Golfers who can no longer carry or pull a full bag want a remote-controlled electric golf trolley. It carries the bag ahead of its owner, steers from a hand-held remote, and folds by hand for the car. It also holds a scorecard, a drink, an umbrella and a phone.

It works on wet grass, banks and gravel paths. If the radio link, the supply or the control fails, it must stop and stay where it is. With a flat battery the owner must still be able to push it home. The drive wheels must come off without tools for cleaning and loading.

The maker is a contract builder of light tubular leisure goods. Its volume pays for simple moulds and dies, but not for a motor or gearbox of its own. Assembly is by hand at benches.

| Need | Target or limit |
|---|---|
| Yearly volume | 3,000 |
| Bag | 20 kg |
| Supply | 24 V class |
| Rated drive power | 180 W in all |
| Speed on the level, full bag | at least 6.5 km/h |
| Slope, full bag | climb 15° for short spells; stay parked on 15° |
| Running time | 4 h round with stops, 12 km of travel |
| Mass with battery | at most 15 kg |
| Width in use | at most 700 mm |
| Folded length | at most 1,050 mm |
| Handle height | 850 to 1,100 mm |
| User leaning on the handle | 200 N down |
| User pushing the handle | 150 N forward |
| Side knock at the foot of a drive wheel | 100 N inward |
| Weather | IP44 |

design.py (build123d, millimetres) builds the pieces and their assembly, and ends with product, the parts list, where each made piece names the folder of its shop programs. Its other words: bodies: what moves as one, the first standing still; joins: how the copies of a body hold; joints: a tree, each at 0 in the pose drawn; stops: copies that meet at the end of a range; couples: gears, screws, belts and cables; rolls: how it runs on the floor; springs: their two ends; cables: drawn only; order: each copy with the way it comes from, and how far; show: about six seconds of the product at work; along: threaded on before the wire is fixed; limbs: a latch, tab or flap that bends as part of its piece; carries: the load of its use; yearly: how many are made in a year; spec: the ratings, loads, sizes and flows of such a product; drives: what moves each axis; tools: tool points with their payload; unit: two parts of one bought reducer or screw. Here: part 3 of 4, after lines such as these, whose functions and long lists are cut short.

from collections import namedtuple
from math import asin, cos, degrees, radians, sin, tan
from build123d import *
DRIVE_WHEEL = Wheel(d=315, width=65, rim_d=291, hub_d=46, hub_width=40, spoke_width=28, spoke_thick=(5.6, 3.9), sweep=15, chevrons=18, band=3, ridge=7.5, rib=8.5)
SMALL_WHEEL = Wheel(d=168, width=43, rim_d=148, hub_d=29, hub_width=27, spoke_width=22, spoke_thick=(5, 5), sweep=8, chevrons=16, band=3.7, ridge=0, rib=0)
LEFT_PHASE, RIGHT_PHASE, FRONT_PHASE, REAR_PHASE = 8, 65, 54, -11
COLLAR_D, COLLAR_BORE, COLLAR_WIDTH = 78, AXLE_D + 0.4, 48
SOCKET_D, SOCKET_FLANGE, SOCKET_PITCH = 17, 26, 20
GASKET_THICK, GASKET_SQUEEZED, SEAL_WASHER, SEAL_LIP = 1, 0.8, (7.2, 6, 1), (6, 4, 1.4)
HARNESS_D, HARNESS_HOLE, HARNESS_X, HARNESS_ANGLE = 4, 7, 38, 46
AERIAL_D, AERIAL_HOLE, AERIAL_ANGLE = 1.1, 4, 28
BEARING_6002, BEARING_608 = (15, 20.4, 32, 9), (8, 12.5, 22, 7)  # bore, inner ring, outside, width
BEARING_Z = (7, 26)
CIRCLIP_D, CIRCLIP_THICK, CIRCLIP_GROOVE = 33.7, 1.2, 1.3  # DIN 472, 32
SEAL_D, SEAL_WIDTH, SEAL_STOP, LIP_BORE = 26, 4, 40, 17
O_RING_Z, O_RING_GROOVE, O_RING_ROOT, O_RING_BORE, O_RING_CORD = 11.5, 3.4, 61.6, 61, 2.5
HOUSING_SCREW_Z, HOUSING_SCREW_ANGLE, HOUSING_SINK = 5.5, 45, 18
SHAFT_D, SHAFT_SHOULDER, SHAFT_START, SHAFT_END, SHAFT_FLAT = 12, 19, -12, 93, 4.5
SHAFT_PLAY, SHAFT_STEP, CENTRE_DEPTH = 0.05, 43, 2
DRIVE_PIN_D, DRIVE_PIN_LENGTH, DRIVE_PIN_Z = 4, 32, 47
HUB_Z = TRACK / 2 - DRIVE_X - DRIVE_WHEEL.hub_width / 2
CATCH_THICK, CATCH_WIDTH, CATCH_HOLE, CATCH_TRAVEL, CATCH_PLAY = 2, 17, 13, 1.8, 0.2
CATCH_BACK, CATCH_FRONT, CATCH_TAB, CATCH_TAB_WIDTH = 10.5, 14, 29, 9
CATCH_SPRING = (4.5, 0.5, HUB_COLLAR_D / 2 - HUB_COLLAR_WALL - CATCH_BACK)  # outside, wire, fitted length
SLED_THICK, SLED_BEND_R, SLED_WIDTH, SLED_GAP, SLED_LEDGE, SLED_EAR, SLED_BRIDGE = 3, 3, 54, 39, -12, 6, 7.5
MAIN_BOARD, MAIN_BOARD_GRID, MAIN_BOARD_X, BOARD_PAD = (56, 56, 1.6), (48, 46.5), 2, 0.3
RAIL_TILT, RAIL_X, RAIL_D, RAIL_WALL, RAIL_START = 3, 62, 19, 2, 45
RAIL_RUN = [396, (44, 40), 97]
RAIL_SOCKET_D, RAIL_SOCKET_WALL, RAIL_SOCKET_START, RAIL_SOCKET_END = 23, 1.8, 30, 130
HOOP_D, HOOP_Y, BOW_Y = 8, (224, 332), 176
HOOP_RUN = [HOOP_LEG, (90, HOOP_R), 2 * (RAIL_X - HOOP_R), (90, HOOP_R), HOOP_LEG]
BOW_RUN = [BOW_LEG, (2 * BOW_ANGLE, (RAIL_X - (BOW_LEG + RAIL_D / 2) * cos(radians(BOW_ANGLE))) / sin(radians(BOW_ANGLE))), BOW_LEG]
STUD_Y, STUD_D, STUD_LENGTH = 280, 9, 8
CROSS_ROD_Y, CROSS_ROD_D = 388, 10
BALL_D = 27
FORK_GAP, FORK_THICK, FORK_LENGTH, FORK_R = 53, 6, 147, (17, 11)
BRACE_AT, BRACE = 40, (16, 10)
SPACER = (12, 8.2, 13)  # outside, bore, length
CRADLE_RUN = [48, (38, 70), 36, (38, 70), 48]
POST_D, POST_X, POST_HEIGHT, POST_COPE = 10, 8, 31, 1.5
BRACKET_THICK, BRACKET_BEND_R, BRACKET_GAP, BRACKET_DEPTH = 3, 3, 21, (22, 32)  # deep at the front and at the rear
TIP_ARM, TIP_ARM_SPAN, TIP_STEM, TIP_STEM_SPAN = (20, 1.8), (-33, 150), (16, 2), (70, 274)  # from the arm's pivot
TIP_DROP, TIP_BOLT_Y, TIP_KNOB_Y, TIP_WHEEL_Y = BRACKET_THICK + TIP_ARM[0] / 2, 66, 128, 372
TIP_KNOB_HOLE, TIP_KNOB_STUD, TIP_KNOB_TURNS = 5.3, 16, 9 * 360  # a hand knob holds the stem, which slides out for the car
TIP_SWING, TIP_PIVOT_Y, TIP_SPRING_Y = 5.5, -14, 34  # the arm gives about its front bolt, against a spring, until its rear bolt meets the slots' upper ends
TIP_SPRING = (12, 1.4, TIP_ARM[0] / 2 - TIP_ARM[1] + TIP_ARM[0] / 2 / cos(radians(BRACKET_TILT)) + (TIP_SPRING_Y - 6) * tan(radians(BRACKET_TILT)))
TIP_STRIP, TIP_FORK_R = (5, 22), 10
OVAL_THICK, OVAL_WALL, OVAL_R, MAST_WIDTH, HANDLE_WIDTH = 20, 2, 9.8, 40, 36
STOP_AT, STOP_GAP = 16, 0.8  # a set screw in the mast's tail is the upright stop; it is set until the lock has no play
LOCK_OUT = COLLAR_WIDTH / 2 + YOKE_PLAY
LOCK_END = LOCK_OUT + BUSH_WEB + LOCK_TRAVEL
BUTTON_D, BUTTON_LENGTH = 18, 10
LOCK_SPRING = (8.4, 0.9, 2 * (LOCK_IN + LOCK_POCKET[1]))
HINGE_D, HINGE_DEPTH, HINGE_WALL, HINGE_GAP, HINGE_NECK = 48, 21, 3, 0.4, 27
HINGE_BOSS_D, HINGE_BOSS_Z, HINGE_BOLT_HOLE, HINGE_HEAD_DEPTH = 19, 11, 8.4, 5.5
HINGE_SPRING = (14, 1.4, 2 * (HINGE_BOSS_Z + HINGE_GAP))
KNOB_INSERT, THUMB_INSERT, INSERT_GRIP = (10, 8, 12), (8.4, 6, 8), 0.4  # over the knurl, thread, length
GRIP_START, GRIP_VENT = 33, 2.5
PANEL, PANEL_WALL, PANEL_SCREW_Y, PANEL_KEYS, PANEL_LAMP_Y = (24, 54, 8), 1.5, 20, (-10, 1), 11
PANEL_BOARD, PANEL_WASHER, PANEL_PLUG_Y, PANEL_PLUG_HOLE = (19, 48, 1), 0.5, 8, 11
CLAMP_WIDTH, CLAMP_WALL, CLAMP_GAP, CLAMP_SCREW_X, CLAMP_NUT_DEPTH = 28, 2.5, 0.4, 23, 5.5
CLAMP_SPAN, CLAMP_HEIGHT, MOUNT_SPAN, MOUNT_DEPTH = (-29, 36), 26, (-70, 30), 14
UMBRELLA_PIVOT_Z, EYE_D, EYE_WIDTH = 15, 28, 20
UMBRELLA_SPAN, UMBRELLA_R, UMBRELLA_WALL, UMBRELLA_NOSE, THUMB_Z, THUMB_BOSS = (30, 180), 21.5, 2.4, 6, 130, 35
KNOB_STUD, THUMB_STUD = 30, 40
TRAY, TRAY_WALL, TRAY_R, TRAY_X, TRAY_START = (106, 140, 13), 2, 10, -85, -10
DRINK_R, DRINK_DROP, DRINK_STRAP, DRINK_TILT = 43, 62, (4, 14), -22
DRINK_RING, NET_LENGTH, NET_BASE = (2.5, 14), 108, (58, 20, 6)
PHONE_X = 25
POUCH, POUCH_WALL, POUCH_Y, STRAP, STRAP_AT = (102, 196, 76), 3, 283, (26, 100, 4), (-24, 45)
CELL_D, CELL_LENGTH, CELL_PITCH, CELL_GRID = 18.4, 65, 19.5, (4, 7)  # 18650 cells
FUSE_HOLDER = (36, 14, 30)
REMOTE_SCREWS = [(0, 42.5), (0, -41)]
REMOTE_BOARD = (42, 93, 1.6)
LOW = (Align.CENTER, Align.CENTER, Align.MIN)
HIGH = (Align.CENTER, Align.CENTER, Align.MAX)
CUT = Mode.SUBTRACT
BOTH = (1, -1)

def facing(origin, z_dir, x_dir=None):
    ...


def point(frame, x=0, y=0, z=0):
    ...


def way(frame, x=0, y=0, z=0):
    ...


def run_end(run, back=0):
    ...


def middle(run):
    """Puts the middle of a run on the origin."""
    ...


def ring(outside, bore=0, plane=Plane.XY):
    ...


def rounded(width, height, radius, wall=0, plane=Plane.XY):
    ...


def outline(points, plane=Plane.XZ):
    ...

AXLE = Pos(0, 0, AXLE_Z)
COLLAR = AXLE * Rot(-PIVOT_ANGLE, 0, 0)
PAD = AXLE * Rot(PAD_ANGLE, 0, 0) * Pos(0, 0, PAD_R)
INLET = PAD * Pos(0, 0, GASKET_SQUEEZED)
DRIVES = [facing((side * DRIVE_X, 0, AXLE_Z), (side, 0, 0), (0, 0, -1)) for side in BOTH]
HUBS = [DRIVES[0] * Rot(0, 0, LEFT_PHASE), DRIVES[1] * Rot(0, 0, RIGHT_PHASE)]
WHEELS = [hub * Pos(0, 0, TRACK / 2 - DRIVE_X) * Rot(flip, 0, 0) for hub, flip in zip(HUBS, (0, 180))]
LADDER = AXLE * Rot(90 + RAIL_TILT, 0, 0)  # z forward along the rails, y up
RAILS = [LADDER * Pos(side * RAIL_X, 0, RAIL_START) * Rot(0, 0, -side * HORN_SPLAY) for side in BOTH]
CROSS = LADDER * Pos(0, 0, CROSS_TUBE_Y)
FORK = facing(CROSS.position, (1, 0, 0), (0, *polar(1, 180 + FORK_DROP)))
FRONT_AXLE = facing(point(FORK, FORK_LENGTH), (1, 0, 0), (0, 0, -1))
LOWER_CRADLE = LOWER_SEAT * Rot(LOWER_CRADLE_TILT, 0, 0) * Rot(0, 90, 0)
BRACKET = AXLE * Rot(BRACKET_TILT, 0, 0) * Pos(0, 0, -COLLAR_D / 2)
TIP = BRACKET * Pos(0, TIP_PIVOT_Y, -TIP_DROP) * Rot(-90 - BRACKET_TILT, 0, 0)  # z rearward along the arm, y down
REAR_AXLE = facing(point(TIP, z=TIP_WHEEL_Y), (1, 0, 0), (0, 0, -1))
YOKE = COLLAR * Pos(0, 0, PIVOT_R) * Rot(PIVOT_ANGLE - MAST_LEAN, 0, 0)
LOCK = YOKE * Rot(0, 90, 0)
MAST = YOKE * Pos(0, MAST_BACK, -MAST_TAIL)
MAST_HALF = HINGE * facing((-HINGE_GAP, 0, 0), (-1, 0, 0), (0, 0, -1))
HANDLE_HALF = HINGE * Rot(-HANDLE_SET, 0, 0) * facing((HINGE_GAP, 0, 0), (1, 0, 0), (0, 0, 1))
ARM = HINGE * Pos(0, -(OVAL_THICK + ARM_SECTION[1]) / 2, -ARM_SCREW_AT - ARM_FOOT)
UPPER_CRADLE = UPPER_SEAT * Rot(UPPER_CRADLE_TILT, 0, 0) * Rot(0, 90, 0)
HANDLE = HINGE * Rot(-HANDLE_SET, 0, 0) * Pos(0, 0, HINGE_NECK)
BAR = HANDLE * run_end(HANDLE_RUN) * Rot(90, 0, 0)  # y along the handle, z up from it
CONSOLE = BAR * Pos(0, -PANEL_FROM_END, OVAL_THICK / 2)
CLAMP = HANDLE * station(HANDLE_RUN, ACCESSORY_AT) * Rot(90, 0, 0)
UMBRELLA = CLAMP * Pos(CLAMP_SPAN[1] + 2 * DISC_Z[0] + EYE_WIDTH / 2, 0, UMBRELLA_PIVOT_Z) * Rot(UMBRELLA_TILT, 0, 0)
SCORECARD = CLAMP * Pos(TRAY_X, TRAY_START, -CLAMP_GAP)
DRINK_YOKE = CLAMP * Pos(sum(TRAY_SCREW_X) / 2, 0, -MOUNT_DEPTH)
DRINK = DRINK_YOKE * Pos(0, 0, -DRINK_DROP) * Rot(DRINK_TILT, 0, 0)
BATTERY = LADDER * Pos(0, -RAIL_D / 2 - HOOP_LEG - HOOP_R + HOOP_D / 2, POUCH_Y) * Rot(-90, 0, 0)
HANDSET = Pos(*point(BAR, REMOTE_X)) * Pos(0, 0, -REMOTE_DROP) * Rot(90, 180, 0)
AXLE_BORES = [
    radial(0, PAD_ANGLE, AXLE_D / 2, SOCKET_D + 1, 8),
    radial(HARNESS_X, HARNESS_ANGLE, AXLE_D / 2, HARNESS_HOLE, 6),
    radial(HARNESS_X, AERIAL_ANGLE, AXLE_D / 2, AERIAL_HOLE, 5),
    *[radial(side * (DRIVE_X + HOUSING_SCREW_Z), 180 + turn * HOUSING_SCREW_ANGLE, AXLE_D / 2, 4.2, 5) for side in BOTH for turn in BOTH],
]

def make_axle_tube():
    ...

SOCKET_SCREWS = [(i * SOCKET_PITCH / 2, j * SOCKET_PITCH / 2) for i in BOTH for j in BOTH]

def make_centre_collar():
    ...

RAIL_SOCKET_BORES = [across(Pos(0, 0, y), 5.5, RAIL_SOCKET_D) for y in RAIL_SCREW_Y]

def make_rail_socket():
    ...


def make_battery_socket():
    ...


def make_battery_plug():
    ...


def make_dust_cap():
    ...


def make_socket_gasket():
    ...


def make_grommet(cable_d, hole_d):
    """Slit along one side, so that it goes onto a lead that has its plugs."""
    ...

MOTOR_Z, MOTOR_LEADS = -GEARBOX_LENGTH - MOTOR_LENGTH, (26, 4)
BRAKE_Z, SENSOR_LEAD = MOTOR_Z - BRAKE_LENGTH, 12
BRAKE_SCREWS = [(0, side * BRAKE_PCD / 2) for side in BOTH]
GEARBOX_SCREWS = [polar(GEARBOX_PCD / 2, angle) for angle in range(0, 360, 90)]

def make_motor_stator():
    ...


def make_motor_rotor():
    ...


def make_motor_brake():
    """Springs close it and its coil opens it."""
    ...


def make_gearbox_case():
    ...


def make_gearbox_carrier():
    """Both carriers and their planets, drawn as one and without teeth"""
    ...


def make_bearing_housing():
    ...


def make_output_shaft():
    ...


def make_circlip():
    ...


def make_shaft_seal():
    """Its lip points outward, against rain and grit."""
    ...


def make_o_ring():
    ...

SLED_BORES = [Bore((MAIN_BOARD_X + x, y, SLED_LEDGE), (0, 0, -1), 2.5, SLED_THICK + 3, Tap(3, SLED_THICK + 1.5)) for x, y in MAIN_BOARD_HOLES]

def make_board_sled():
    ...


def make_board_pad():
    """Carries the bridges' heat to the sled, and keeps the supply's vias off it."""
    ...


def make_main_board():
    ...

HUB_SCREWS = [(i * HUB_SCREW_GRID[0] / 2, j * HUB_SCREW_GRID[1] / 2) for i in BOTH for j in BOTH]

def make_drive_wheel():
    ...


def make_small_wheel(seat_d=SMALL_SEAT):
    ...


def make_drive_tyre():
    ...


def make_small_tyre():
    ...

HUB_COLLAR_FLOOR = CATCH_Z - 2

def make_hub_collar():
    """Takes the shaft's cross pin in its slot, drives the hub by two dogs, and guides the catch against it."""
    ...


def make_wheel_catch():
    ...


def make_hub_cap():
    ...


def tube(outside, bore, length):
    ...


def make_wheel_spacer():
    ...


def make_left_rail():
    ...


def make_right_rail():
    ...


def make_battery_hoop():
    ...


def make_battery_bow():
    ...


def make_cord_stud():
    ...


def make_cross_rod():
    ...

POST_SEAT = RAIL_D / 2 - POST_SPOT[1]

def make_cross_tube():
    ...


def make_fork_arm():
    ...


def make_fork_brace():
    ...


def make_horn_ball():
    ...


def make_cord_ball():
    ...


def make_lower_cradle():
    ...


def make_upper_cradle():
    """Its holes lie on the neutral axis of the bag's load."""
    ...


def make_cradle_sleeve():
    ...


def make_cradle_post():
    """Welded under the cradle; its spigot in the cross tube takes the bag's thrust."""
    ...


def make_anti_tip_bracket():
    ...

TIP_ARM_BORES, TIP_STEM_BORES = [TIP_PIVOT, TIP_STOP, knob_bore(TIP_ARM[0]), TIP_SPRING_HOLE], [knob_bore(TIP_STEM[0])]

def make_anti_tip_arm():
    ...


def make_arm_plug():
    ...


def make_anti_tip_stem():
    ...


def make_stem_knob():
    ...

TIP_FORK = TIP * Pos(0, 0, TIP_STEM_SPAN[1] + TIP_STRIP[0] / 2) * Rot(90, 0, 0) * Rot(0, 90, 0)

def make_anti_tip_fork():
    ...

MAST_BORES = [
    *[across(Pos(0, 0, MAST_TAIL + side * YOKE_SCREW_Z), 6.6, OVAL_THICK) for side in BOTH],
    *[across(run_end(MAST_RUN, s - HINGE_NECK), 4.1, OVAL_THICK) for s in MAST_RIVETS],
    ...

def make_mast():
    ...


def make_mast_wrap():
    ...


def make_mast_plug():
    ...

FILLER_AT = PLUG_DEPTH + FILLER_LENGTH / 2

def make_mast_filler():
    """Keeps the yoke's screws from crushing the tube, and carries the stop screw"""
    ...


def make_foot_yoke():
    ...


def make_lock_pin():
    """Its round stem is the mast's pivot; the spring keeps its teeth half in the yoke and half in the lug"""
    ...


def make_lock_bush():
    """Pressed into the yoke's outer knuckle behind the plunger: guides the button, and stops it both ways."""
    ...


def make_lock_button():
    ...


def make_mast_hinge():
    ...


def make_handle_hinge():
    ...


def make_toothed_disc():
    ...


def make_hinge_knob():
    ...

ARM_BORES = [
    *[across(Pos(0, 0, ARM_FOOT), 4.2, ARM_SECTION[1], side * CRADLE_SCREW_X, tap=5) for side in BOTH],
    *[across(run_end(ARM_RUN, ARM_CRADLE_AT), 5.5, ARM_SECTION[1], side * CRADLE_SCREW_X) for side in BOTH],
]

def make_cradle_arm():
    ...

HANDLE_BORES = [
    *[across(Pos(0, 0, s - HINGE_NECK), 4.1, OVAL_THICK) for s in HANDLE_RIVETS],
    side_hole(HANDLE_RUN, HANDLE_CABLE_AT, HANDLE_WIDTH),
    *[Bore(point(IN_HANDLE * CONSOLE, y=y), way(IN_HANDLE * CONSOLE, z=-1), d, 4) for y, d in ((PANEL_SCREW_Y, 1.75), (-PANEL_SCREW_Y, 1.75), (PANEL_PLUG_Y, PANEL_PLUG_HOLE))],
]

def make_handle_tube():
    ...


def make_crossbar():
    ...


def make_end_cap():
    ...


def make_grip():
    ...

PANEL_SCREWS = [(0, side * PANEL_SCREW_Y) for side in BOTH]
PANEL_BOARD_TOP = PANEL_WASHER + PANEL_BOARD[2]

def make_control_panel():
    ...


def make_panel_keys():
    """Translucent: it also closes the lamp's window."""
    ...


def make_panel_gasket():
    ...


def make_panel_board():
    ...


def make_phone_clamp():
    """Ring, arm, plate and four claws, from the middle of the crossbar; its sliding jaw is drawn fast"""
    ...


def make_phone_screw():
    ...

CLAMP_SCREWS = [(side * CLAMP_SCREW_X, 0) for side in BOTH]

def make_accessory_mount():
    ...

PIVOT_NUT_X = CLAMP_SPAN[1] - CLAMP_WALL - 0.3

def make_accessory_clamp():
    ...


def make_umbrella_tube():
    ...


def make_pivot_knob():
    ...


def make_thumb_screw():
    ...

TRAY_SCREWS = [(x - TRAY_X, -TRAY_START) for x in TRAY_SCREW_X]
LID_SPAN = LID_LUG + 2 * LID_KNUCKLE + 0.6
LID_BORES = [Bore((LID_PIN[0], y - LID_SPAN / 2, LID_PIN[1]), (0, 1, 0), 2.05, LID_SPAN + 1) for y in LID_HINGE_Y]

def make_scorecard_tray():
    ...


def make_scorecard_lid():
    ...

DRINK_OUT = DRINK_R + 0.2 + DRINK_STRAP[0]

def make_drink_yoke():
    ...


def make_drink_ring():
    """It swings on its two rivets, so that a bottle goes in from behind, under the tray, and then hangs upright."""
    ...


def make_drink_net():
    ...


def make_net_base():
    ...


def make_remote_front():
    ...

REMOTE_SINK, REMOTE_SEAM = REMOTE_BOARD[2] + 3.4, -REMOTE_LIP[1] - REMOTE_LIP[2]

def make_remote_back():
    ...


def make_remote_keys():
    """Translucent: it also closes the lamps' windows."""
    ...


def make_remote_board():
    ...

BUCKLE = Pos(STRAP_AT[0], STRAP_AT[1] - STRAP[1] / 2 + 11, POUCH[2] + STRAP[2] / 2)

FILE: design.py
def make_battery_pouch():
    width, length, height = POUCH
    with BuildPart() as pouch:
        extrude(rounded(width - 2, length - 2, 20), height)
        fillet(pouch.edges().group_by(Axis.Z)[0], 10)
        fillet(pouch.edges().group_by(Axis.Z)[-1], 6)
        for z in (height - 9, height - 20):  # piping and zip
            extrude(rounded(width, length, 21, plane=Plane.XY.offset(z)), 3)
        with BuildSketch(Plane.YZ.offset(-34)):  # carrying handle
            with BuildLine():
                ThreePointArc((-length / 2 + 10, height - 1), (-50, height + 15), (-8, height - 1))
                ThreePointArc((-length / 2 + 13, height - 1), (-50, height + 13), (-12, height - 1))
                Line((-length / 2 + 10, height - 1), (-length / 2 + 13, height - 1))
                Line((-8, height - 1), (-12, height - 1))
            make_face()
        extrude(amount=20, dir=(1, 0, 0))
        with BuildSketch(Plane.XY.offset(height)), Locations(STRAP_AT):  # punched strap
            RectangleRounded(*STRAP[:2], 6)
            with Locations((0, 8)), GridLocations(11, 13, 2, 6):
                Circle(2.6, mode=CUT)
        extrude(amount=STRAP[2])
        add(BUCKLE * make_strap_buckle(), mode=CUT)
        extrude(rounded(width - 2 - 2 * POUCH_WALL, length - 2 - 2 * POUCH_WALL, 17, plane=Plane.XY.offset(POUCH_WALL + 1)), height - 2 * POUCH_WALL - 2, mode=CUT)
        with Locations((12, length / 2, height - 32)):
            Cylinder(3.5, 14, rotation=(90, 0, 0), mode=CUT)
    return pouch.part


def make_fuse_holder():
    """Takes a 25 A blade fuse in the pack's live lead, just under the pouch's zip"""
    with BuildPart() as holder:
        extrude(rounded(*FUSE_HOLDER[:2], 3), FUSE_HOLDER[2])
    return holder.part


def make_strap_buckle():
    with BuildPart() as buckle:
        extrude(rounded(STRAP[0] + 3, STRAP[2] + 3, 1.7, 1.5, Plane.XZ), 4, both=True)
    return buckle.part


def make_cell_block():
    """28 cells between two holders"""
    with BuildPart() as block:
        with BuildSketch(Plane.XY, Plane.XY.offset(CELL_LENGTH - 3)):
            RectangleRounded(CELL_GRID[0] * CELL_PITCH + 2, CELL_GRID[1] * CELL_PITCH + 2, 8)
        extrude(amount=6)
        with GridLocations(CELL_PITCH, CELL_PITCH, *CELL_GRID):
            Cylinder(CELL_D / 2, CELL_LENGTH, align=LOW)
    return block.part


def make_protection_board():
    """Cut-off switches, balancer and thermistor of the pack"""
    with BuildPart() as pcb:
        Box(70, 1.6, 60, align=(Align.CENTER, Align.MIN, Align.MIN))
        with Locations((0, 3.6, 45)), GridLocations(14, 0, 4, 1):
            Box(10, 4, 12)
    return pcb.part


# ---------------------------------------------------------------- standard parts

def screw(d, length, head, socket):
    with BuildPart() as bolt:
        revolve(outline([(0, -length), (d * 0.39, -length), (d / 2, 0.11 * d - length), *head, (0, head[-1][1])]))
        with BuildSketch(Plane.XY.offset(head[-1][1])):
            if socket:
                RegularPolygon(socket / 2, 6, major_radius=False)
            else:
                Rectangle(d * 0.9, d * 0.22)
                Rectangle(d * 0.22, d * 0.9)
        extrude(amount=-0.3 * d, mode=CUT)
    return bolt.part


def make_button_screw(d, length):
    r, k, socket = {3: (2.85, 1.65, 2), 4: (3.8, 2.2, 2.5), 5: (4.75, 2.75, 3), 6: (5.25, 3.3, 4), 8: (7, 4.4, 5)}[d]
    return screw(d, length, [(d / 2, 0), (r, 0), (r, 0.15 * k), (0.9 * r, 0.4 * k), (0.7 * r, 0.72 * k), (0.42 * r + 0.3, k)], socket)


def make_cap_screw(d, length):
    r, socket = {4: (3.5, 3), 5: (4.25, 4)}[d]
    return screw(d, length, [(d / 2, 0), (r, 0), (r, 0.9 * d), (0.9 * r, d)], socket)


def make_set_screw(d, length):
    with BuildPart() as bolt:
        add(screw(d, length, [(d / 2, 0)], d / 2))
    return bolt.part


def make_sunk_screw(d, length):
    return screw(d, length, [(d / 2, -0.62 * d), (1.12 * d, 0)], 2.5)


def make_tapping_screw(d, length):
    return screw(d, length, [(d / 2, 0), (0.95 * d, 0), (0.95 * d, 0.48 * d), (0.62 * d, 0.83 * d)], 0)


def hexagon(d, height):
    flats = {4: 7, 5: 8, 6: 10, 8: 13}[d]
    with BuildPart() as body:
        with BuildSketch():
            RegularPolygon(flats / 2, 6, major_radius=False)
        extrude(amount=height)
    return body.part


def make_hinge_bolt():
    with BuildPart() as bolt:
        add(hexagon(8, 5.3))
        Cylinder(4, 55, align=HIGH)
    return bolt.part


def make_nut(d, nylon=True):
    height, crown = {4: (3.2, 5), 5: (4.7, 6.2), 6: (5.2, 7), 8: (6.8, 9.2)}[d]
    with BuildPart() as nut:
        add(hexagon(d, height))
        if nylon:
            Cylinder(0.74 * d, crown, align=LOW)
        Cylinder(d / 2, 3 * crown, mode=CUT)
    return nut.part


def make_rivet(d, grip):
    with BuildPart() as rivet:
        head = [(d / 2, 0), (0.875 * d, 0), (0.75 * d, 0.3 * d), (0.4 * d, 0.53 * d), (0, 0.6 * d)]
        revolve(outline([*head, *[(r, -grip - z) for r, z in head[::-1]]]))
    return rivet.part


def make_pin(d, length):
    with BuildPart() as pin:
        Cylinder(d / 2, length, align=LOW)
        chamfer(pin.edges().filter_by(GeomType.CIRCLE), d / 10)
    return pin.part


def make_inner_ring(bearing):
    return tube(bearing[1], bearing[0], bearing[3])


def make_outer_ring(bearing):
    bore, inner, outside, width = bearing
    with BuildPart() as race:
        shield = (inner + outside) / 4 + 0.6
        revolve(outline([(inner / 2 + 0.03, 0.3), (shield, 0.3), (shield, 0), (outside / 2, 0), (outside / 2, width), (shield, width), (shield, width - 0.3), (inner / 2 + 0.03, width - 0.3)]))
    return race.part


def make_spring(size):
    outside, wire, length = size
    return tube(outside, outside - 2 * wire, length)


def make_insert(outside, d, length):
    """Drawn at the root of its knurl, which melts into the hole's wall"""
    with BuildPart() as insert:
        extrude(ring(outside - INSERT_GRIP + 0.1, d), -length)
    return insert.part


# ---------------------------------------------------------------- where the small parts sit

FLIP = Rot(180, 0, 0)
SIDEWAYS = Rot(0, 90, 0)


def into(frame, bore, lift=0):
    """A screw's seat at the mouth of a bore."""
    return frame * facing(Vector(bore.at) - Vector(bore.along) * lift, -Vector(bore.along))


def behind(seat, grip):
    """The nut's seat, that far down a screw."""
    return seat * Pos(0, 0, -grip) * FLIP


def hanging(run, y):
    """A hoop under the rails, its ends aimed at their middles."""
    drop = (middle(run) * run_end(run, -RAIL_D / 2)).position.Y
    return LADDER * Pos(0, -drop, y) * SIDEWAYS


SLED_TOP = AXLE * Pos(MAIN_BOARD_X, 0, SLED_LEDGE)
SLED_SEATS = [DRIVES[0] * Pos(x, y, BRAKE_Z - SLED_THICK) * FLIP for x, y in BRAKE_SCREWS]
AXLE_SEATS = [into(AXLE, bore) for bore in AXLE_BORES[3:]]
AERIAL_GROMMET = into(AXLE, AXLE_BORES[2])
GEARBOX_SEATS = [at * Pos(x, y, HOUSING_SINK) for at in DRIVES for x, y in GEARBOX_SCREWS]
SOCKETS = [LADDER * Pos(side * RAIL_X, 0, 0) for side in BOTH]
STUDS = [LADDER * facing((side * (RAIL_X + RAIL_D / 2), 0, STUD_Y), (side, 0, 0)) for side in BOTH]
HORNS = [rail * run_end(RAIL_RUN) for rail in RAILS]
CATCHES = [hub * Pos(0, 0, HUB_Z - CATCH_PLAY - CATCH_THICK) for hub in HUBS]
CATCH_SPRINGS = [catch * facing((0, -CATCH_BACK, CATCH_THICK / 2), (0, -1, 0)) for catch in CATCHES]
SMALL_AXLES = [FRONT_AXLE, REAR_AXLE]
SMALL_BEARINGS = [axle * Pos(0, 0, z) for axle in SMALL_AXLES for z in (SPACER[2] / 2, -SMALL_WHEEL.hub_width / 2)]
FORK_WIDTHS = [FORK_GAP + 2 * FORK_THICK, FORK_GAP + 2 * TIP_STRIP[0]]
WHEEL_BOLTS = [axle * Pos(0, 0, width / 2) for axle, width in zip(SMALL_AXLES, FORK_WIDTHS)]
RAIL_SCREWS = [into(socket, bore) for socket in SOCKETS for bore in RAIL_SOCKET_BORES]
TIP_WIDTH = BRACKET_GAP + 2 * BRACKET_THICK
TIP_SPRING_FOOT = TIP * facing((0, TIP_ARM[0] / 2 - TIP_ARM[1], TIP_SPRING_Y), (0, -1, 0))
TIP_GRIP = TIP_WIDTH + 0.6  # the locking nuts of both bolts are left free of the cheeks, so that the arm swings
TIP_BOLTS = [into(TIP, bore, (TIP_GRIP - TIP_ARM[0]) / 2) for bore in TIP_ARM_BORES[:2]]
POSTS = [CROSS * facing((side * POST_X, POST_SEAT, 0), (0, 1, 0), (1, 0, 0)) for side in BOTH]
POST_FEET = [at * Pos(0, 0, -2 * POST_SEAT) * FLIP for at in POSTS]
STEM_STUD = into(TIP, TIP_ARM_BORES[2])
STEM_KNOB = STEM_STUD * Pos(0, 0, STUD_LENGTH)
PLUNGERS = [LOCK * turn for turn in (Location(), FLIP)]
BUTTONS = [at * Pos(0, 0, LOCK_END) for at in PLUNGERS]
STOP_SCREW = MAST * facing((0, 16 - STOP_GAP - OVAL_THICK / 2, STOP_AT), (0, 1, 0))
DISCS = [half * Pos(0, 0, -HINGE_GAP) for half in (MAST_HALF, HANDLE_HALF)]
KNOB = MAST_HALF * Pos(0, 0, HINGE_DEPTH + 1.6)
GROMMETS = [into(AXLE, AXLE_BORES[1]), *[into(MAST, bore) for bore in MAST_BORES[-2:]], into(HANDLE, HANDLE_BORES[2])]
SOCKET_SEATS = [INLET * Pos(x, y, 2.5) for x, y in SOCKET_SCREWS]
DUST_CAP = AXLE * facing((0, -COLLAR_D / 2 - 9, -2), (0, 1, 0))
CLAMP_SEATS = [CLAMP * Pos(x, y, CLAMP_HEIGHT) for x, y in CLAMP_SCREWS]
TRAY_SEATS = [SCORECARD * Pos(x, y, TRAY_WALL) for x, y in TRAY_SCREWS]
PIVOT_KNOB = UMBRELLA * SIDEWAYS * Pos(0, 0, EYE_WIDTH / 2)
THUMB = UMBRELLA * facing((-THUMB_BOSS, 0, THUMB_Z), (-1, 0, 0))
RING_RIVETS = [DRINK * facing((side * DRINK_OUT, 0, 0), (side, 0, 0)) for side in BOTH]
NET = DRINK * Pos(0, 0, -DRINK_RING[1] / 2)
CRADLE_TIPS = [[frame * turn * middle(CRADLE_RUN) for turn in (Location(), Rot(0, 180, 0))] for frame in (LOWER_CRADLE, UPPER_CRADLE)]  # right, left
UPPER_BALL = CRADLE_TIPS[1][0] * Pos(0, 0, 1.4 - BALL_D / 2) * Rot(0, 90, 0)
LOWER_BALL = Pos(*point(CRADLE_TIPS[0][1])) * Pos(-14, -92, -84)

if __name__ == "__main__":
    stator, rotor, case, carrier = make_motor_stator(), make_motor_rotor(), make_gearbox_case(), make_gearbox_carrier()
    brake, plunger, lock_bush = make_motor_brake(), make_lock_pin(), make_lock_bush()
    housing, shaft, circlip, seal, o_ring = make_bearing_housing(), make_output_shaft(), make_circlip(), make_shaft_seal(), make_o_ring()
    inner_6002, outer_6002 = make_inner_ring(BEARING_6002), make_outer_ring(BEARING_6002)
    inner_608, outer_608 = make_inner_ring(BEARING_608), make_outer_ring(BEARING_608)
    drive_wheel, drive_tyre, small_wheel, small_tyre = make_drive_wheel(), make_drive_tyre(), make_small_wheel(), make_small_tyre()
    hub_collar, catch, hub_cap, catch_spring = make_hub_collar(), make_wheel_catch(), make_hub_cap(), make_spring(CATCH_SPRING)
    rail_socket, hoop, stud, fork_arm = make_rail_socket(), make_battery_hoop(), make_cord_stud(), make_fork_arm()
    spacer, cradle_post, sleeve, horn_ball, cord_ball = make_wheel_spacer(), make_cradle_post(), make_cradle_sleeve(), make_horn_ball(), make_cord_ball()
    button, disc, grip, grommet = make_lock_button(), make_toothed_disc(), make_grip(), make_grommet(HARNESS_D, HARNESS_HOLE)
    drive_pin, lid_rivet, tube_rivet, ring_rivet = make_pin(DRIVE_PIN_D, DRIVE_PIN_LENGTH), make_rivet(2, LID_SPAN), make_rivet(4, OVAL_THICK), make_rivet(4, 7)
    m3x6, m3x8, m4x10, m4x25 = make_button_screw(3, 6), make_button_screw(3, 8), make_button_screw(4, 10), make_button_screw(4, 25)
    m5x8, m5x25, m5x30, m5x35 = make_button_screw(5, 8), make_button_screw(5, 25), make_button_screw(5, 30), make_button_screw(5, 35)

    m5x10, m6x30, m6x35, m8x75, sunk_m4x16 = make_button_screw(5, 10), make_button_screw(6, 30), make_button_screw(6, 35), make_button_screw(8, 75), make_sunk_screw(4, 16)
    cap_m4x25, cap_m4x40, cap_m5x30 = make_cap_screw(4, 25), make_cap_screw(4, 40), make_cap_screw(5, 30)
    hub_screw, panel_screw, remote_screw = make_tapping_screw(2.9, 16), make_tapping_screw(2.2, 13), make_tapping_screw(2.2, 9.5)
    nut_m4, nut_m5, nut_m6, nut_m8 = make_nut(4), make_nut(5), make_nut(6), make_nut(8)
    stud_washer, board_washer, seal_washer, board_pad = tube(10, 5.3, 1), tube(6, 2.7, PANEL_WASHER), tube(*SEAL_WASHER), make_board_pad()
    seal_lip, under = tube(*SEAL_LIP), Pos(0, 0, (SEAL_WASHER[2] - SEAL_LIP[2]) / 2)
    assembly = Compound(children=[
        AXLE * make_axle_tube(),  # Axle tube-1
        COLLAR * make_centre_collar(),  # Centre collar-1
        *[at * rail_socket for at in SOCKETS],  # Rail socket
        BRACKET * make_anti_tip_bracket(),  # Anti-tip bracket-1
        AXLE * make_board_sled(),  # Board sled-1
        *[at * m3x8 for at in SLED_SEATS],  # Sled screw
        *[SLED_TOP * Rot(0, 0, turn) * board_pad for turn in (0, 180)],  # Board pad
        SLED_TOP * Pos(0, 0, BOARD_PAD) * make_main_board(),  # Main board-1
        *[into(AXLE, bore, BOARD_PAD + MAIN_BOARD[2]) * m3x6 for bore in SLED_BORES],  # Board screw
        *[at * seal_washer for at in AXLE_SEATS],  # Axle seal
        *[at * under * seal_lip for at in AXLE_SEATS],  # Axle seal lip
        *[at * Pos(0, 0, SEAL_WASHER[2]) * m4x10 for at in AXLE_SEATS],  # Axle screw
        PAD * make_socket_gasket(),  # Socket gasket-1
        INLET * make_battery_socket(),  # Battery socket-1
        *[at * m3x8 for at in SOCKET_SEATS],  # Socket screw
        INLET * make_battery_plug(),  # Battery plug-1
        DUST_CAP * make_dust_cap(),  # Dust cap-1
        *[at * grommet for at in GROMMETS],  # Grommet
        AERIAL_GROMMET * make_grommet(AERIAL_D, AERIAL_HOLE),  # Aerial grommet-1
        *[at * stator for at in DRIVES],  # Motor stator
        *[at * rotor for at in DRIVES],  # Motor rotor
        *[at * brake for at in DRIVES],  # Motor brake
        *[at * case for at in DRIVES],  # Gearbox case
        *[at * carrier for at in HUBS],  # Gearbox carrier
        *[at * housing for at in DRIVES],  # Bearing housing
        *[at * seal_washer for at in GEARBOX_SEATS],  # Gearbox seal
        *[at * under * seal_lip for at in GEARBOX_SEATS],  # Gearbox seal lip
        *[at * Pos(0, 0, SEAL_WASHER[2]) * cap_m4x25 for at in GEARBOX_SEATS],  # Gearbox screw
        *[at * Pos(0, 0, O_RING_Z + O_RING_GROOVE / 2) * o_ring for at in DRIVES],  # O-ring
        *[at * Pos(0, 0, SEAL_STOP - SEAL_WIDTH) * seal for at in DRIVES],  # Shaft seal
        *[at * Pos(0, 0, BEARING_Z[0] - CIRCLIP_THICK) * circlip for at in DRIVES],  # Circlip
        *[at * Pos(0, 0, z) * outer_6002 for at in DRIVES for z in BEARING_Z],  # Shaft bearing outer
        *[at * Pos(0, 0, z) * inner_6002 for at in HUBS for z in BEARING_Z],  # Shaft bearing inner
        *[at * shaft for at in HUBS],  # Output shaft
        *[at * Pos(-DRIVE_PIN_LENGTH / 2, 0, DRIVE_PIN_Z) * SIDEWAYS * drive_pin for at in HUBS],  # Drive pin
        *[at * drive_wheel for at in WHEELS],  # Drive wheel
        *[at * drive_tyre for at in WHEELS],  # Drive tyre
        *[at * Pos(0, 0, SHAFT_STEP) * hub_collar for at in HUBS],  # Hub collar
        *[at * Pos(x, y, SHAFT_STEP + HUB_COLLAR_FLOOR) * FLIP * hub_screw for at in HUBS for x, y in HUB_SCREWS],  # Hub screw
        *[at * catch for at in CATCHES],  # Wheel catch
        *[at * catch_spring for at in CATCH_SPRINGS],  # Catch spring
        *[at * Pos(0, 0, HUB_Z + DRIVE_WHEEL.hub_width) * hub_cap for at in HUBS],  # Hub cap
        RAILS[0] * make_left_rail(),  # Left rail-1
        RAILS[1] * make_right_rail(),  # Right rail-1
        *[at * cap_m5x30 for at in RAIL_SCREWS],  # Rail screw
        *[behind(at, RAIL_SOCKET_D) * nut_m5 for at in RAIL_SCREWS],  # Rail nut
        *[hanging(HOOP_RUN, y) * hoop for y in HOOP_Y],  # Battery hoop
        hanging(BOW_RUN, BOW_Y) * make_battery_bow(),  # Battery bow-1
        *[at * stud for at in [*STUDS, STEM_STUD]],  # Cord stud
        *[at * Pos(0, 0, STUD_LENGTH) * stud_washer for at in STUDS],  # Stud washer
        *[at * Pos(0, 0, STUD_LENGTH + 1) * m5x8 for at in STUDS],  # Stud screw
        LADDER * Pos(0, 0, CROSS_ROD_Y) * SIDEWAYS * make_cross_rod(),  # Cross rod-1
        *[at * Pos(*point(at.inverse() * LADDER * Pos(0, 0, CROSS_ROD_Y))[:2]) * m5x30 for at in STUDS],  # Cross rod screw
        CROSS * make_cross_tube(),  # Cross tube-1
        *[FORK * Pos(0, 0, z) * fork_arm for z in (FORK_GAP / 2, -FORK_GAP / 2 - FORK_THICK)],  # Fork arm
        FORK * Pos(BRACE_AT, 0, 0) * make_fork_brace(),  # Fork brace-1
        *[at * horn_ball for at in HORNS],  # Horn ball
        *[at * cradle_post for at in POSTS],  # Cradle post
        *[at * stud_washer for at in POST_FEET],  # Post washer
        *[at * Pos(0, 0, 1) * m5x10 for at in POST_FEET],  # Post screw
        LOWER_CRADLE * make_lower_cradle(),  # Lower cradle-1
        *[at * Rot(0, turn, 0) * sleeve for at in (LOWER_CRADLE, UPPER_CRADLE) for turn in (0, 180)],  # Cradle sleeve
        *[at * cord_ball for at in (LOWER_BALL, UPPER_BALL)],  # Cord ball
        *[at * Rot(0, 0, phase) * small_wheel for at, phase in zip(SMALL_AXLES, (FRONT_PHASE, REAR_PHASE))],  # Small wheel
        *[at * Rot(0, 0, phase) * small_tyre for at, phase in zip(SMALL_AXLES, (FRONT_PHASE, REAR_PHASE))],  # Small tyre
        *[at * outer_608 for at in SMALL_BEARINGS],  # Wheel bearing outer
        *[at * inner_608 for at in SMALL_BEARINGS],  # Wheel bearing inner
        *[at * Pos(0, 0, k * (SPACER[2] + BEARING_608[3]) - SPACER[2] / 2) * spacer for at in SMALL_AXLES for k in (1, 0, -1)],  # Wheel spacer
        *[at * m8x75 for at in WHEEL_BOLTS],  # Wheel bolt
        *[behind(at, width) * nut_m8 for at, width in zip(WHEEL_BOLTS, FORK_WIDTHS)],  # Wheel nut
        TIP * make_anti_tip_arm(),  # Anti-tip arm-1
        TIP * Pos(0, 0, TIP_ARM_SPAN[0]) * make_arm_plug(),  # Arm plug-1
        TIP * make_anti_tip_stem(),  # Anti-tip stem-1
        TIP_FORK * make_anti_tip_fork(),  # Anti-tip fork-1
        TIP_SPRING_FOOT * make_spring(TIP_SPRING),  # Anti-tip spring-1
        *[at * m6x35 for at in TIP_BOLTS],  # Arm bolt
        *[behind(at, TIP_GRIP) * nut_m6 for at in TIP_BOLTS],  # Arm nut
        STEM_KNOB * make_stem_knob(),  # Stem knob-1
        BATTERY * make_battery_pouch(),  # Battery pouch-1
        BATTERY * BUCKLE * make_strap_buckle(),  # Strap buckle-1
        BATTERY * Pos(0, -12, POUCH_WALL + 1) * make_cell_block(),  # Cell block-1
        BATTERY * Pos(0, CELL_GRID[1] * CELL_PITCH / 2 - 11, POUCH_WALL + 5) * make_protection_board(),  # Protection board-1
        BATTERY * Pos(-14, POUCH[1] / 2 - 1 - POUCH_WALL - FUSE_HOLDER[1] / 2, POUCH[2] - POUCH_WALL - 1 - FUSE_HOLDER[2]) * make_fuse_holder(),  # Fuse holder-1
        MAST * make_mast(),  # Mast-1
        MAST * make_mast_wrap(),  # Mast wrap-1
        MAST * make_mast_plug(),  # Mast plug-1
        MAST * Pos(0, 0, FILLER_AT) * SIDEWAYS * make_mast_filler(),  # Mast filler-1
        YOKE * make_foot_yoke(),  # Foot yoke-1
        *[into(MAST, bore) * m6x30 for bore in MAST_BORES[:2]],  # Yoke screw
        STOP_SCREW * make_set_screw(8, 16),  # Stop screw-1
        *[at * plunger for at in PLUNGERS],  # Lock pin
        *[at * Pos(0, 0, LOCK_OUT) * lock_bush for at in PLUNGERS],  # Lock bush
        *[at * button for at in BUTTONS],  # Lock button
        *[at * Pos(0, 0, BUTTON_LENGTH) * sunk_m4x16 for at in BUTTONS],  # Button screw
        LOCK * Pos(0, 0, -LOCK_SPRING[2] / 2) * make_spring(LOCK_SPRING),  # Lock spring-1
        MAST_HALF * make_mast_hinge(),  # Mast hinge-1
        HANDLE_HALF * make_handle_hinge(),  # Handle hinge-1
        *[at * tube_rivet for at in [*[into(MAST, bore) for bore in MAST_BORES[2:4]], *[into(HANDLE, bore) for bore in HANDLE_BORES[:2]]]],  # Tube rivet
        *[at * disc for at in DISCS],  # Toothed disc
        MAST_HALF * Pos(0, 0, HINGE_BOSS_Z) * FLIP * make_spring(HINGE_SPRING),  # Hinge spring-1
        HANDLE_HALF * Pos(0, 0, HINGE_DEPTH - HINGE_HEAD_DEPTH) * make_hinge_bolt(),  # Hinge bolt-1
        MAST_HALF * Pos(0, 0, HINGE_DEPTH) * tube(16, 8.4, 1.6),  # Knob washer-1
        KNOB * make_hinge_knob(),  # Hinge knob-1
        KNOB * FLIP * make_insert(*KNOB_INSERT),  # Knob insert-1
        ARM * make_cradle_arm(),  # Cradle arm-1
        *[into(MAST, bore) * m5x35 for bore in MAST_BORES[4:6]],  # Cradle arm screw
        UPPER_CRADLE * make_upper_cradle(),  # Upper cradle-1
        *[into(ARM, bore) * m5x25 for bore in ARM_BORES[2:]],  # Cradle screw
        HANDLE * make_handle_tube(),  # Handle tube-1
        BAR * make_crossbar(),  # Crossbar-1
        BAR * Rot(-90, 0, 0) * make_end_cap(),  # End cap-1
        *[BAR * Rot(0, turn, 0) * Pos(GRIP_START, 0, 0) * grip for turn in (0, 180)],  # Grip
        CONSOLE * make_control_panel(),  # Control panel-1
        CONSOLE * Pos(0, 0, PANEL_BOARD_TOP) * make_panel_keys(),  # Panel keys-1
        CONSOLE * Pos(0, 0, PANEL_WASHER) * make_panel_board(),  # Panel board-1
        *[CONSOLE * Pos(x, y) * board_washer for x, y in PANEL_SCREWS],  # Board washer
        CONSOLE * Pos(0, PANEL_PLUG_Y) * make_panel_gasket(),  # Panel gasket-1
        *[CONSOLE * Pos(x, y, PANEL[2]) * panel_screw for x, y in PANEL_SCREWS],  # Panel screw
        BAR * Pos(PHONE_X, 0, 0) * make_phone_clamp(),  # Phone clamp-1
        BAR * Pos(PHONE_X - 22, -5, 32.5) * make_phone_screw(),  # Phone screw-1
        CLAMP * make_accessory_mount(),  # Accessory mount-1
        CLAMP * make_accessory_clamp(),  # Accessory clamp-1
        *[at * cap_m4x40 for at in CLAMP_SEATS],  # Clamp screw
        *[behind(at, CLAMP_HEIGHT + MOUNT_DEPTH - CLAMP_NUT_DEPTH) * Rot(0, 0, 30) * nut_m4 for at in CLAMP_SEATS],  # Clamp nut
        CLAMP * facing((PIVOT_NUT_X, 0, UMBRELLA_PIVOT_Z), (-1, 0, 0), (0, 0, 1)) * make_nut(6, False),  # Pivot nut-1
        UMBRELLA * make_umbrella_tube(),  # Umbrella tube-1
        PIVOT_KNOB * make_pivot_knob(),  # Pivot knob-1
        THUMB * make_insert(*THUMB_INSERT),  # Thumb insert-1
        THUMB * Pos(0, 0, 3) * make_thumb_screw(),  # Thumb screw-1
        SCORECARD * make_scorecard_tray(),  # Scorecard tray-1
        SCORECARD * make_scorecard_lid(),  # Scorecard lid-1
        *[into(SCORECARD, bore) * lid_rivet for bore in LID_BORES],  # Lid rivet
        *[at * m4x25 for at in TRAY_SEATS],  # Tray screw
        *[behind(at, TRAY_WALL - CLAMP_GAP + MOUNT_DEPTH + DRINK_STRAP[0]) * nut_m4 for at in TRAY_SEATS],  # Tray nut
        DRINK_YOKE * make_drink_yoke(),  # Drink yoke-1
        DRINK * make_drink_ring(),  # Drink ring-1
        *[at * ring_rivet for at in RING_RIVETS],  # Ring rivet
        NET * make_drink_net(),  # Drink net-1
        NET * Pos(0, 0, -NET_LENGTH - 2.2) * make_net_base(),  # Net base-1
        HANDSET * make_remote_front(),  # Remote front-1
        HANDSET * make_remote_back(),  # Remote back-1
        HANDSET * make_remote_keys(),  # Remote keys-1
        HANDSET * Pos(0, 0, -REMOTE_BOARD[2]) * make_remote_board(),  # Remote board-1
        *[HANDSET * Pos(x, y, -REMOTE_SINK) * FLIP * remote_screw for x, y in REMOTE_SCREWS],  # Remote screw
    ])


# ---------------------------------------------------------------- product

WHITE, BLACK = "#f0f3f4 paint", "#1d1e21 plastic"
EXTRUDED, STRONG, NYLON = "aluminium 6063-T6", "aluminium 6061-T6", "PA6-GF30"
GEARMOTOR = "brushed DC motor 24 V 90 W, 63 x 110, 11.5 A peak, with planetary gearbox 40:1, power-off brake 0.35 N m 24 V 4 W and two-channel Hall encoder"
SOCKET = "round power socket M17x1 with square flange, 2 poles, 25 A, IP67"
BONDED_SEAL = "bonded seal washer M4, 7.2 x 1"
PACK = "lithium-ion battery pack 25.9 V 10.4 Ah, 7S4P, with protection board, thermistor, 25 A blade fuse and pouch"


def made(material, finish, *names, **more):
    return {name: {"folder": name.lower().replace(" ", "_").replace("-", "_"), "material": material, "finish": finish, **more} for name in names}


def bought(what, finish, *names, **more):
    return {name: {"bought": what, "finish": finish, **more} for name in names}


def thread(d, pitch, start, end, male=False):
    return {"male": male, "d": d, "pitch": pitch, "from": list(start), "to": list(end)}


def of(name, *numbers):
    return [f"{name}-{n}" for n in numbers]


def one(*names):
    return [f"{name}-1" for name in names]


def each(count, *names):
    return [f"{name}-{n + 1}" for name in names for n in range(count)]


def share(name, side, count):
    """The copies of one side, or of one wheel."""
    return of(name, *range(side * count + 1, (side + 1) * count + 1))


def put(copies, frame=None, travel=0, x=0, y=0, z=0, **more):
    step = {"put": [copies] if isinstance(copies, str) else copies, **more}
    return {**step, "from": way(frame, x, y, z), "travel": travel} if travel else step


def group(name, *steps):
    return {"group": name, "steps": list(steps)}


PIECES = {
    **made(STRONG, WHITE, "Axle tube", "Centre collar", "Rail socket", "Left rail", "Right rail", "Cross tube", "Cross rod", "Cord stud", "Fork arm",
           "Anti-tip arm", "Mast", "Handle tube", "Crossbar"),
    **made(EXTRUDED, WHITE, "Battery hoop", "Battery bow", "Fork brace", "Cradle arm"),
    **made("structural steel S355", WHITE, "Anti-tip stem", "Anti-tip fork"),
    **made("aluminium 5052-H32", WHITE, "Anti-tip bracket"),
    **made("aluminium 5052-H32", "aluminium", "Board sled"),
    **made(EXTRUDED, "aluminium", "Mast filler"),
    **made(STRONG, "#1d1e21 anodised aluminium", "Foot yoke", "Lock bush"),
    **made(STRONG, "#2c2d31 anodised aluminium", "Bearing housing"),
    **made(STRONG, "#1e8fc0 anodised aluminium", "Lock button"),
    **made(STRONG, "aluminium", "Wheel spacer"),
    **made("stainless steel 420", "stainless steel", "Output shaft"),
    **made("stainless steel 303", "stainless steel", "Lock pin"),
    **made("stainless steel 304", "stainless steel", "Wheel catch", "Lower cradle", "Cradle post", "Upper cradle"),
    **made("stainless steel 304", "stainless steel", "Catch spring", "Lock spring", "Hinge spring", "Anti-tip spring"),
    **made("aluminium A380", WHITE, "Mast hinge", "Handle hinge"),
    **made("zinc", "zinc", "Toothed disc"),
    **made(NYLON, "#f0f3f4 plastic", "Drive wheel", "Small wheel"),
    **made("rubber NR", "#24262b rubber", "Drive tyre", "Small tyre"),
    **made("rubber EPDM", "#2b2c30 rubber", "Grip"),
    **made(NYLON, BLACK, "Hub collar", "Hinge knob", "Accessory mount", "Accessory clamp", "Umbrella tube", "Drink yoke", "Drink ring", "Net base"),
    **made("ASA", BLACK, "Hub cap", "End cap", "Control panel", "Scorecard tray", "Remote front", "Remote back"),
    **made("PC", "#c5d0e4 plastic", "Scorecard lid"),
    **made("silicone", "#e8e8e8 rubber", "Panel keys"),
    **made("silicone", "#e2602c rubber", "Remote keys"),
    **made("FR4", "green plastic", "Main board", "Panel board", "Remote board"),
    **bought(GEARMOTOR, "blackened steel", "Motor stator", material="steel", grams=760),
    **bought(GEARMOTOR, "zinc steel", "Motor brake", material="steel", grams=110, threads=[thread(3, 0.5, (x, y, BRAKE_Z), (x, y, BRAKE_Z + 7)) for x, y in BRAKE_SCREWS]),
    **bought(GEARMOTOR, "copper", "Motor rotor", material="steel", grams=410),
    **bought(GEARMOTOR, "steel", "Gearbox case", material="steel", grams=360, threads=[thread(4, 0.7, (x, y, 0), (x, y, -10)) for x, y in GEARBOX_SCREWS]),
    **bought(GEARMOTOR, "steel", "Gearbox carrier", material="steel", grams=190),
    **bought(PACK, "#202127 fabric", "Battery pouch", material="fabric", grams=110),
    **bought(PACK, "steel", "Strap buckle", material="steel", grams=5),
    **bought(PACK, "#3a6fc4 plastic", "Cell block", grams=1350),
    **bought(PACK, "green plastic", "Protection board", grams=35),
    **bought(PACK, BLACK, "Fuse holder", grams=12),
    **bought(SOCKET, BLACK, "Battery socket", material="PA6", grams=14,
             threads=[thread(SOCKET_D, 1, (0, 0, 10), (0, 0, 2.5), True)]),
    **bought("flange gasket for the power socket, 1 mm", "black rubber", "Socket gasket", material="rubber EPDM", grams=0.5),
    **bought("dust cap for the power socket, on a tether", BLACK, "Dust cap", material="PA6", grams=3),
    **bought("round power plug with ring nut M17x1, 2 sleeved poles, 25 A, IP67", BLACK, "Battery plug", material="PA6", grams=20,
             threads=[thread(SOCKET_D, 1, (0, 0, 5), (0, 0, 10))]),
    **bought("split cable grommet for 4 mm cable, 7 mm hole", "black rubber", "Grommet", material="rubber EPDM", grams=0.3),
    **bought("split cable grommet for 1.1 mm cable, 4 mm hole", "black rubber", "Aerial grommet", material="rubber EPDM", grams=0.1),
    **bought("BEARING 6002", "steel", "Shaft bearing outer", "Shaft bearing inner"),  # 2RS
    **bought("BEARING 608", "steel", "Wheel bearing outer", "Wheel bearing inner"),  # 2RS
    **bought("ORING 61x2.5", "black rubber", "O-ring", material="rubber NBR"),
    **bought("shaft seal 15x26x4", "black rubber", "Shaft seal", material="rubber NBR", grams=3),
    **bought("circlip DIN 472 32x1.2", "blackened steel", "Circlip", material="spring steel", grams=2, flexible=True),
    **bought("ball end for 19 x 2 tube, 27 mm", BLACK, "Horn ball", material="PP", grams=11),
    **bought("bungee toggle ball, 24 mm", BLACK, "Cord ball", material="PP", grams=6),
    **bought("foam rubber sleeve for 10 mm rod, 17 x 90", "#303136 rubber", "Cradle sleeve", material="foam", grams=3),
    **bought("self-adhesive protective foam wrap, 2 mm", "#dfe3e2 plastic", "Mast wrap", material="foam", grams=4),
    **bought("ribbed end plug for flat oval tube 40 x 20 x 2", BLACK, "Mast plug", material="LDPE", grams=4),
    **bought("ribbed end plug for square tube 20 x 1.5 to 2", "#b9bfc2 plastic", "Arm plug", material="LDPE", grams=2),
    **bought("handlebar phone clamp for 22 mm bars", "#1d1e21 paint", "Phone clamp", material="aluminium", grams=70),
    **bought("handlebar phone clamp for 22 mm bars", "aluminium", "Phone screw", material="aluminium", grams=3),
    **bought("star knob 30 with stud M6x30", BLACK, "Pivot knob", grams=14, threads=[thread(6, 1, (0, 0, 0), (0, 0, -KNOB_STUD), True)]),
    **bought("three-lobe knob 32 with stud M6x40", BLACK, "Thumb screw", grams=14, threads=[thread(6, 1, (0, 0, 0), (0, 0, -THUMB_STUD), True)]),
    **bought("star knob 30 with stud M5x16", BLACK, "Stem knob", grams=12, threads=[thread(5, 0.8, (0, 0, 0), (0, 0, -TIP_KNOB_STUD), True)]),
    **bought("knotted cord net for a bottle holder", "#17181a fabric", "Drink net", material="fabric", grams=4),
    **bought("knurled heat-set insert for M8, 10 x 12, for a 9.6 hole", "brass", "Knob insert", material="brass", grams=3, threads=[thread(8, 1.25, (0, 0, 0), (0, 0, -KNOB_INSERT[2]))]),
    **bought("knurled heat-set insert for M6, 8.4 x 8, for an 8.0 hole", "brass", "Thumb insert", material="brass", grams=2, threads=[thread(6, 1, (0, 0, 0), (0, 0, -THUMB_INSERT[2]))]),
    **bought("self-adhesive closed-cell foam gasket, 0.75 mm", "black rubber", "Panel gasket", material="foam", grams=0.1),
    **bought("NYLON M2.5", "white plastic", "Board washer"),
    **bought("RIVET 4x20", "aluminium", "Tube rivet"),
    **bought("RIVET 4x7", "aluminium", "Ring rivet"),
    **bought("RIVET 2x17", "aluminium", "Lid rivet"),
    **bought("hardened dowel pin ISO 8734 4 m6 x 32, stainless C1", "stainless steel", "Drive pin", material="stainless steel 420", grams=3),
    **bought(BONDED_SEAL, "stainless steel", "Axle seal", "Gearbox seal", material="stainless steel 304", grams=0.1),
    **bought(BONDED_SEAL, "black rubber", "Axle seal lip", "Gearbox seal lip", material="rubber NBR", grams=0.03),
    **bought("insulating thermal pad, glass-reinforced, 0.3 mm", "#d98aa0 rubber", "Board pad", material="silicone", grams=0.3),
    **{name: {"bought": what, "finish": "stainless steel"} for what, *names in [
        ("ISO7380 M3x6", "Board screw"), ("ISO7380 M3x8", "Socket screw", "Sled screw"), ("ISO7380 M4x10", "Axle screw"), ("ISO7380 M4x25", "Tray screw"),
        ("ISO7380 M5x8", "Stud screw"), ("ISO7380 M5x25", "Cradle screw"), ("ISO7380 M5x30", "Cross rod screw"),
        ("ISO7380 M5x35", "Cradle arm screw"), ("ISO4026 M8x16", "Stop screw"), ("ISO7380 M6x30", "Yoke screw"), ("ISO7380 M6x35", "Arm bolt"), ("ISO7380 M8x75", "Wheel bolt"),
        ("ISO4762 M4x25", "Gearbox screw"), ("ISO4762 M4x40", "Clamp screw"), ("ISO4762 M5x30", "Rail screw"), ("ISO7380 M5x10", "Post screw"),
        ("ISO10642 M4x16", "Button screw"), ("ISO4017 M8x55", "Hinge bolt"), ("TAPPING 2.9x16", "Hub screw"), ("TAPPING 2.2x13", "Panel screw"),
        ("TAPPING 2.2x9.5", "Remote screw"), ("ISO10511 M4", "Clamp nut", "Tray nut"), ("ISO7040 M5", "Rail nut"), ("ISO7040 M6", "Arm nut"),
        ("ISO7040 M8", "Wheel nut"), ("ISO4032 M6", "Pivot nut"), ("ISO7089 M5", "Stud washer", "Post washer"), ("ISO7089 M8", "Knob washer")] for name in names},
}

SIDES, SMALL = ("left", "right"), ("front wheel", "anti-tip wheel")
BODIES = {
    "frame": ["Axle tube-1"],
    **{f"{side} shaft": [*[f"{name}-{k + 1}" for name in ("Output shaft", "Gearbox carrier", "Drive pin")], *share("Shaft bearing inner", k, 2)] for k, side in enumerate(SIDES)},
    **{f"{side} wheel": [*[f"{name}-{k + 1}" for name in ("Drive wheel", "Drive tyre", "Hub collar", "Hub cap", "Catch spring")], *share("Hub screw", k, 4)]
       for k, side in enumerate(SIDES)},
    **{f"{side} rotor": of("Motor rotor", k + 1) for k, side in enumerate(SIDES)},
    **{f"{side} catch": of("Wheel catch", k + 1) for k, side in enumerate(SIDES)},
    **{name: [f"Small wheel-{k + 1}", f"Small tyre-{k + 1}", *share("Wheel bearing outer", k, 2)] for k, name in enumerate(SMALL)},
    "mast": [*one("Mast", "Mast wrap", "Mast plug", "Mast filler", "Foot yoke", "Stop screw", "Lock spring", "Mast hinge", "Toothed disc", "Hinge spring", "Knob washer", "Cradle arm", "Upper cradle"),
             *each(2, "Yoke screw", "Lock bush", "Tube rivet", "Cradle arm screw", "Cradle screw"), *of("Cradle sleeve", 3, 4), *of("Grommet", 2, 3)],
    **{f"{side} lock": [f"{name}-{k + 1}" for name in ("Lock pin", "Lock button", "Button screw")] for k, side in enumerate(SIDES)},
    "anti-tip arm": [*one("Anti-tip arm", "Arm plug", "Anti-tip spring"), *each(2, "Arm bolt", "Arm nut"), "Cord stud-3"],
    "anti-tip stem": [*one("Anti-tip stem", "Anti-tip fork"), "Wheel bolt-2", "Wheel nut-2", *share("Wheel spacer", 1, 3), *share("Wheel bearing inner", 1, 2)],
    "stem knob": ["Stem knob-1"],
    "handle": [*one("Handle tube", "Handle hinge", "Hinge bolt", "Crossbar", "End cap", "Control panel", "Panel keys", "Panel board", "Panel gasket", "Phone clamp", "Phone screw",
                    "Accessory mount", "Accessory clamp", "Pivot nut", "Scorecard tray", "Drink yoke"),
               *each(2, "Grip", "Board washer", "Panel screw", "Clamp screw", "Clamp nut", "Tray screw", "Tray nut", "Ring rivet"),
               *of("Tube rivet", 3, 4), "Toothed disc-2", "Grommet-4"],
    "drink ring": one("Drink ring", "Drink net", "Net base"),
    "knob": one("Hinge knob", "Knob insert"),
    "umbrella": one("Umbrella tube", "Thumb insert"),
    "pivot knob": ["Pivot knob-1"],
    "thumb screw": ["Thumb screw-1"],
    "lid": ["Scorecard lid-1", *each(2, "Lid rivet")],
    "remote": [*one("Remote front", "Remote back", "Remote keys", "Remote board"), *each(2, "Remote screw")],
    "dust cap": ["Dust cap-1"],
    "lower toggle": ["Cord ball-1"],
    "upper toggle": ["Cord ball-2"],
}

# Frame seams are TIG fillet welds, all round. Screws in tapped metal have a locking patch; the M5 and M6 bolts through
# tubes work in shear, and are only drawn up to 2 N m against their nylon nuts.
JOINS = [
    *[[name, "Axle tube-1", "weld"] for name in ["Centre collar-1", *each(2, "Rail socket")]],
    ["Anti-tip bracket-1", "Centre collar-1", "weld"],
    *[[name, rail, "weld"] for name in [*one("Cross tube", "Battery bow"), *each(2, "Battery hoop")] for rail in one("Left rail", "Right rail")],
    *[[f"Cord stud-{k + 1}", name, "weld"] for k, name in enumerate(one("Left rail", "Right rail", "Anti-tip arm"))],
    *[[f"Horn ball-{k + 1}", rail, "press"] for k, rail in enumerate(one("Left rail", "Right rail"))],
    *[[arm, name, "weld"] for arm in each(2, "Fork arm") for name in one("Cross tube", "Fork brace")],
    *[[name, "Lower cradle-1", "weld"] for name in each(2, "Cradle post")],
    *[[name, "Foot yoke-1", "press"] for name in each(2, "Lock bush")],
    ["Pivot nut-1", "Accessory clamp-1", "press"], ["Panel gasket-1", "Handle tube-1", "glue"],
    ["Anti-tip stem-1", "Anti-tip fork-1", "weld"], ["Crossbar-1", "Handle tube-1", "weld"],
    *[[f"{a}-{n}", f"{b}-{n}", how] for n in (1, 2) for a, b, how in [
        ("Drive tyre", "Drive wheel", "overmould"), ("Small tyre", "Small wheel", "overmould"), ("Hub cap", "Drive wheel", "press"),
        ("Drive pin", "Output shaft", "press"), ("Shaft seal", "Bearing housing", "press")]],
    *[[f"{a}-{n + 1}", f"{b}-{n // 2 + 1}", "press"] for n in range(4) for a, b in [
        ("Shaft bearing inner", "Output shaft"), ("Wheel bearing outer", "Small wheel")]],
    *[[f"Cradle sleeve-{n + 1}", one("Lower cradle", "Upper cradle")[n // 2], "press"] for n in range(4)],
    *[[f"Grommet-{n + 1}", name, "press"] for n, name in enumerate(one("Axle tube", "Mast", "Mast", "Handle tube"))],
    ["Aerial grommet-1", "Axle tube-1", "press"],
    *[["Battery pouch-1", name, "rests"] for name in each(2, "Battery hoop")],  # and two elastic cords hold it down
    ["Mast plug-1", "Mast-1", "press"], ["Arm plug-1", "Anti-tip arm-1", "press"], ["Mast wrap-1", "Mast-1", "glue"],
    ["Protection board-1", "Cell block-1", "glue"], ["Fuse holder-1", "Battery pouch-1", "glue"], ["Hinge bolt-1", "Handle hinge-1", "press"],
    ["Toothed disc-1", "Mast hinge-1", "glue"], ["Toothed disc-2", "Handle hinge-1", "glue"],
    ["Knob insert-1", "Hinge knob-1", "press"], ["Thumb insert-1", "Umbrella tube-1", "press"],
    *[[name, "Crossbar-1", "press"] for name in each(2, "Grip")],
    ["End cap-1", "Crossbar-1", "glue"], ["Phone clamp-1", "Crossbar-1", "clamp"],  # its hinged band is drawn as a closed ring
    ["Drink net-1", "Drink ring-1", "tie"], ["Drink net-1", "Net base-1", "tie"],
]

ACROSS = [1, 0, 0]
HANDLE_SWING, UMBRELLA_SWING, DRINK_SWING, LID_OPEN, LID_RELEASE, KNOB_TURNS = [-95, 55], [-50, 120], [-96, 135], 270, 6, 720
JOINTS = [
    *[{"name": f"{side} wheel", "type": "hinge", "on": "frame", "moves": f"{side} shaft", "at": point(at), "axis": ACROSS} for side, at in zip(SIDES, WHEELS)],
    *[{"name": f"{side} release", "type": "slide", "on": f"{side} shaft", "moves": f"{side} wheel", "at": point(WHEELS[k]), "axis": way(DRIVES[k], z=1),
       "range": [0, SHAFT_END - SHAFT_STEP + 2], "comes_out": True, "after": {f"{side} catch": CATCH_TRAVEL}, "holds_by": [f"Wheel catch-{k + 1}", f"Output shaft-{k + 1}"]}
      for k, side in enumerate(SIDES)],
    *[{"name": f"{side} rotor", "type": "hinge", "on": "frame", "moves": f"{side} rotor", "at": point(at, z=MOTOR_Z / 2), "axis": ACROSS} for side, at in zip(SIDES, DRIVES)],
    *[{"name": f"{side} catch", "type": "slide", "on": f"{side} wheel", "moves": f"{side} catch", "at": point(at), "axis": way(at, y=-1), "range": [0, CATCH_TRAVEL]}
      for side, at in zip(SIDES, CATCHES)],
    {"name": "anti-tip arm", "type": "hinge", "on": "frame", "moves": "anti-tip arm", "at": point(TIP), "axis": ACROSS, "range": [0, TIP_SWING]},
    {"name": "anti-tip stem", "type": "slide", "on": "anti-tip arm", "moves": "anti-tip stem", "at": point(TIP, z=TIP_KNOB_Y), "axis": way(TIP, z=1),
     "range": [0, TIP_ARM_SPAN[1] - TIP_STEM_SPAN[0] + 2], "comes_out": True, "after": {"stem knob": TIP_KNOB_TURNS}, "holds_by": one("Stem knob", "Anti-tip stem")},
    {"name": "stem knob", "type": "screw", "on": "anti-tip arm", "moves": "stem knob", "at": point(STEM_KNOB), "axis": ACROSS, "pitch": 0.8, "range": [0, 21 * 360], "comes_out": True},
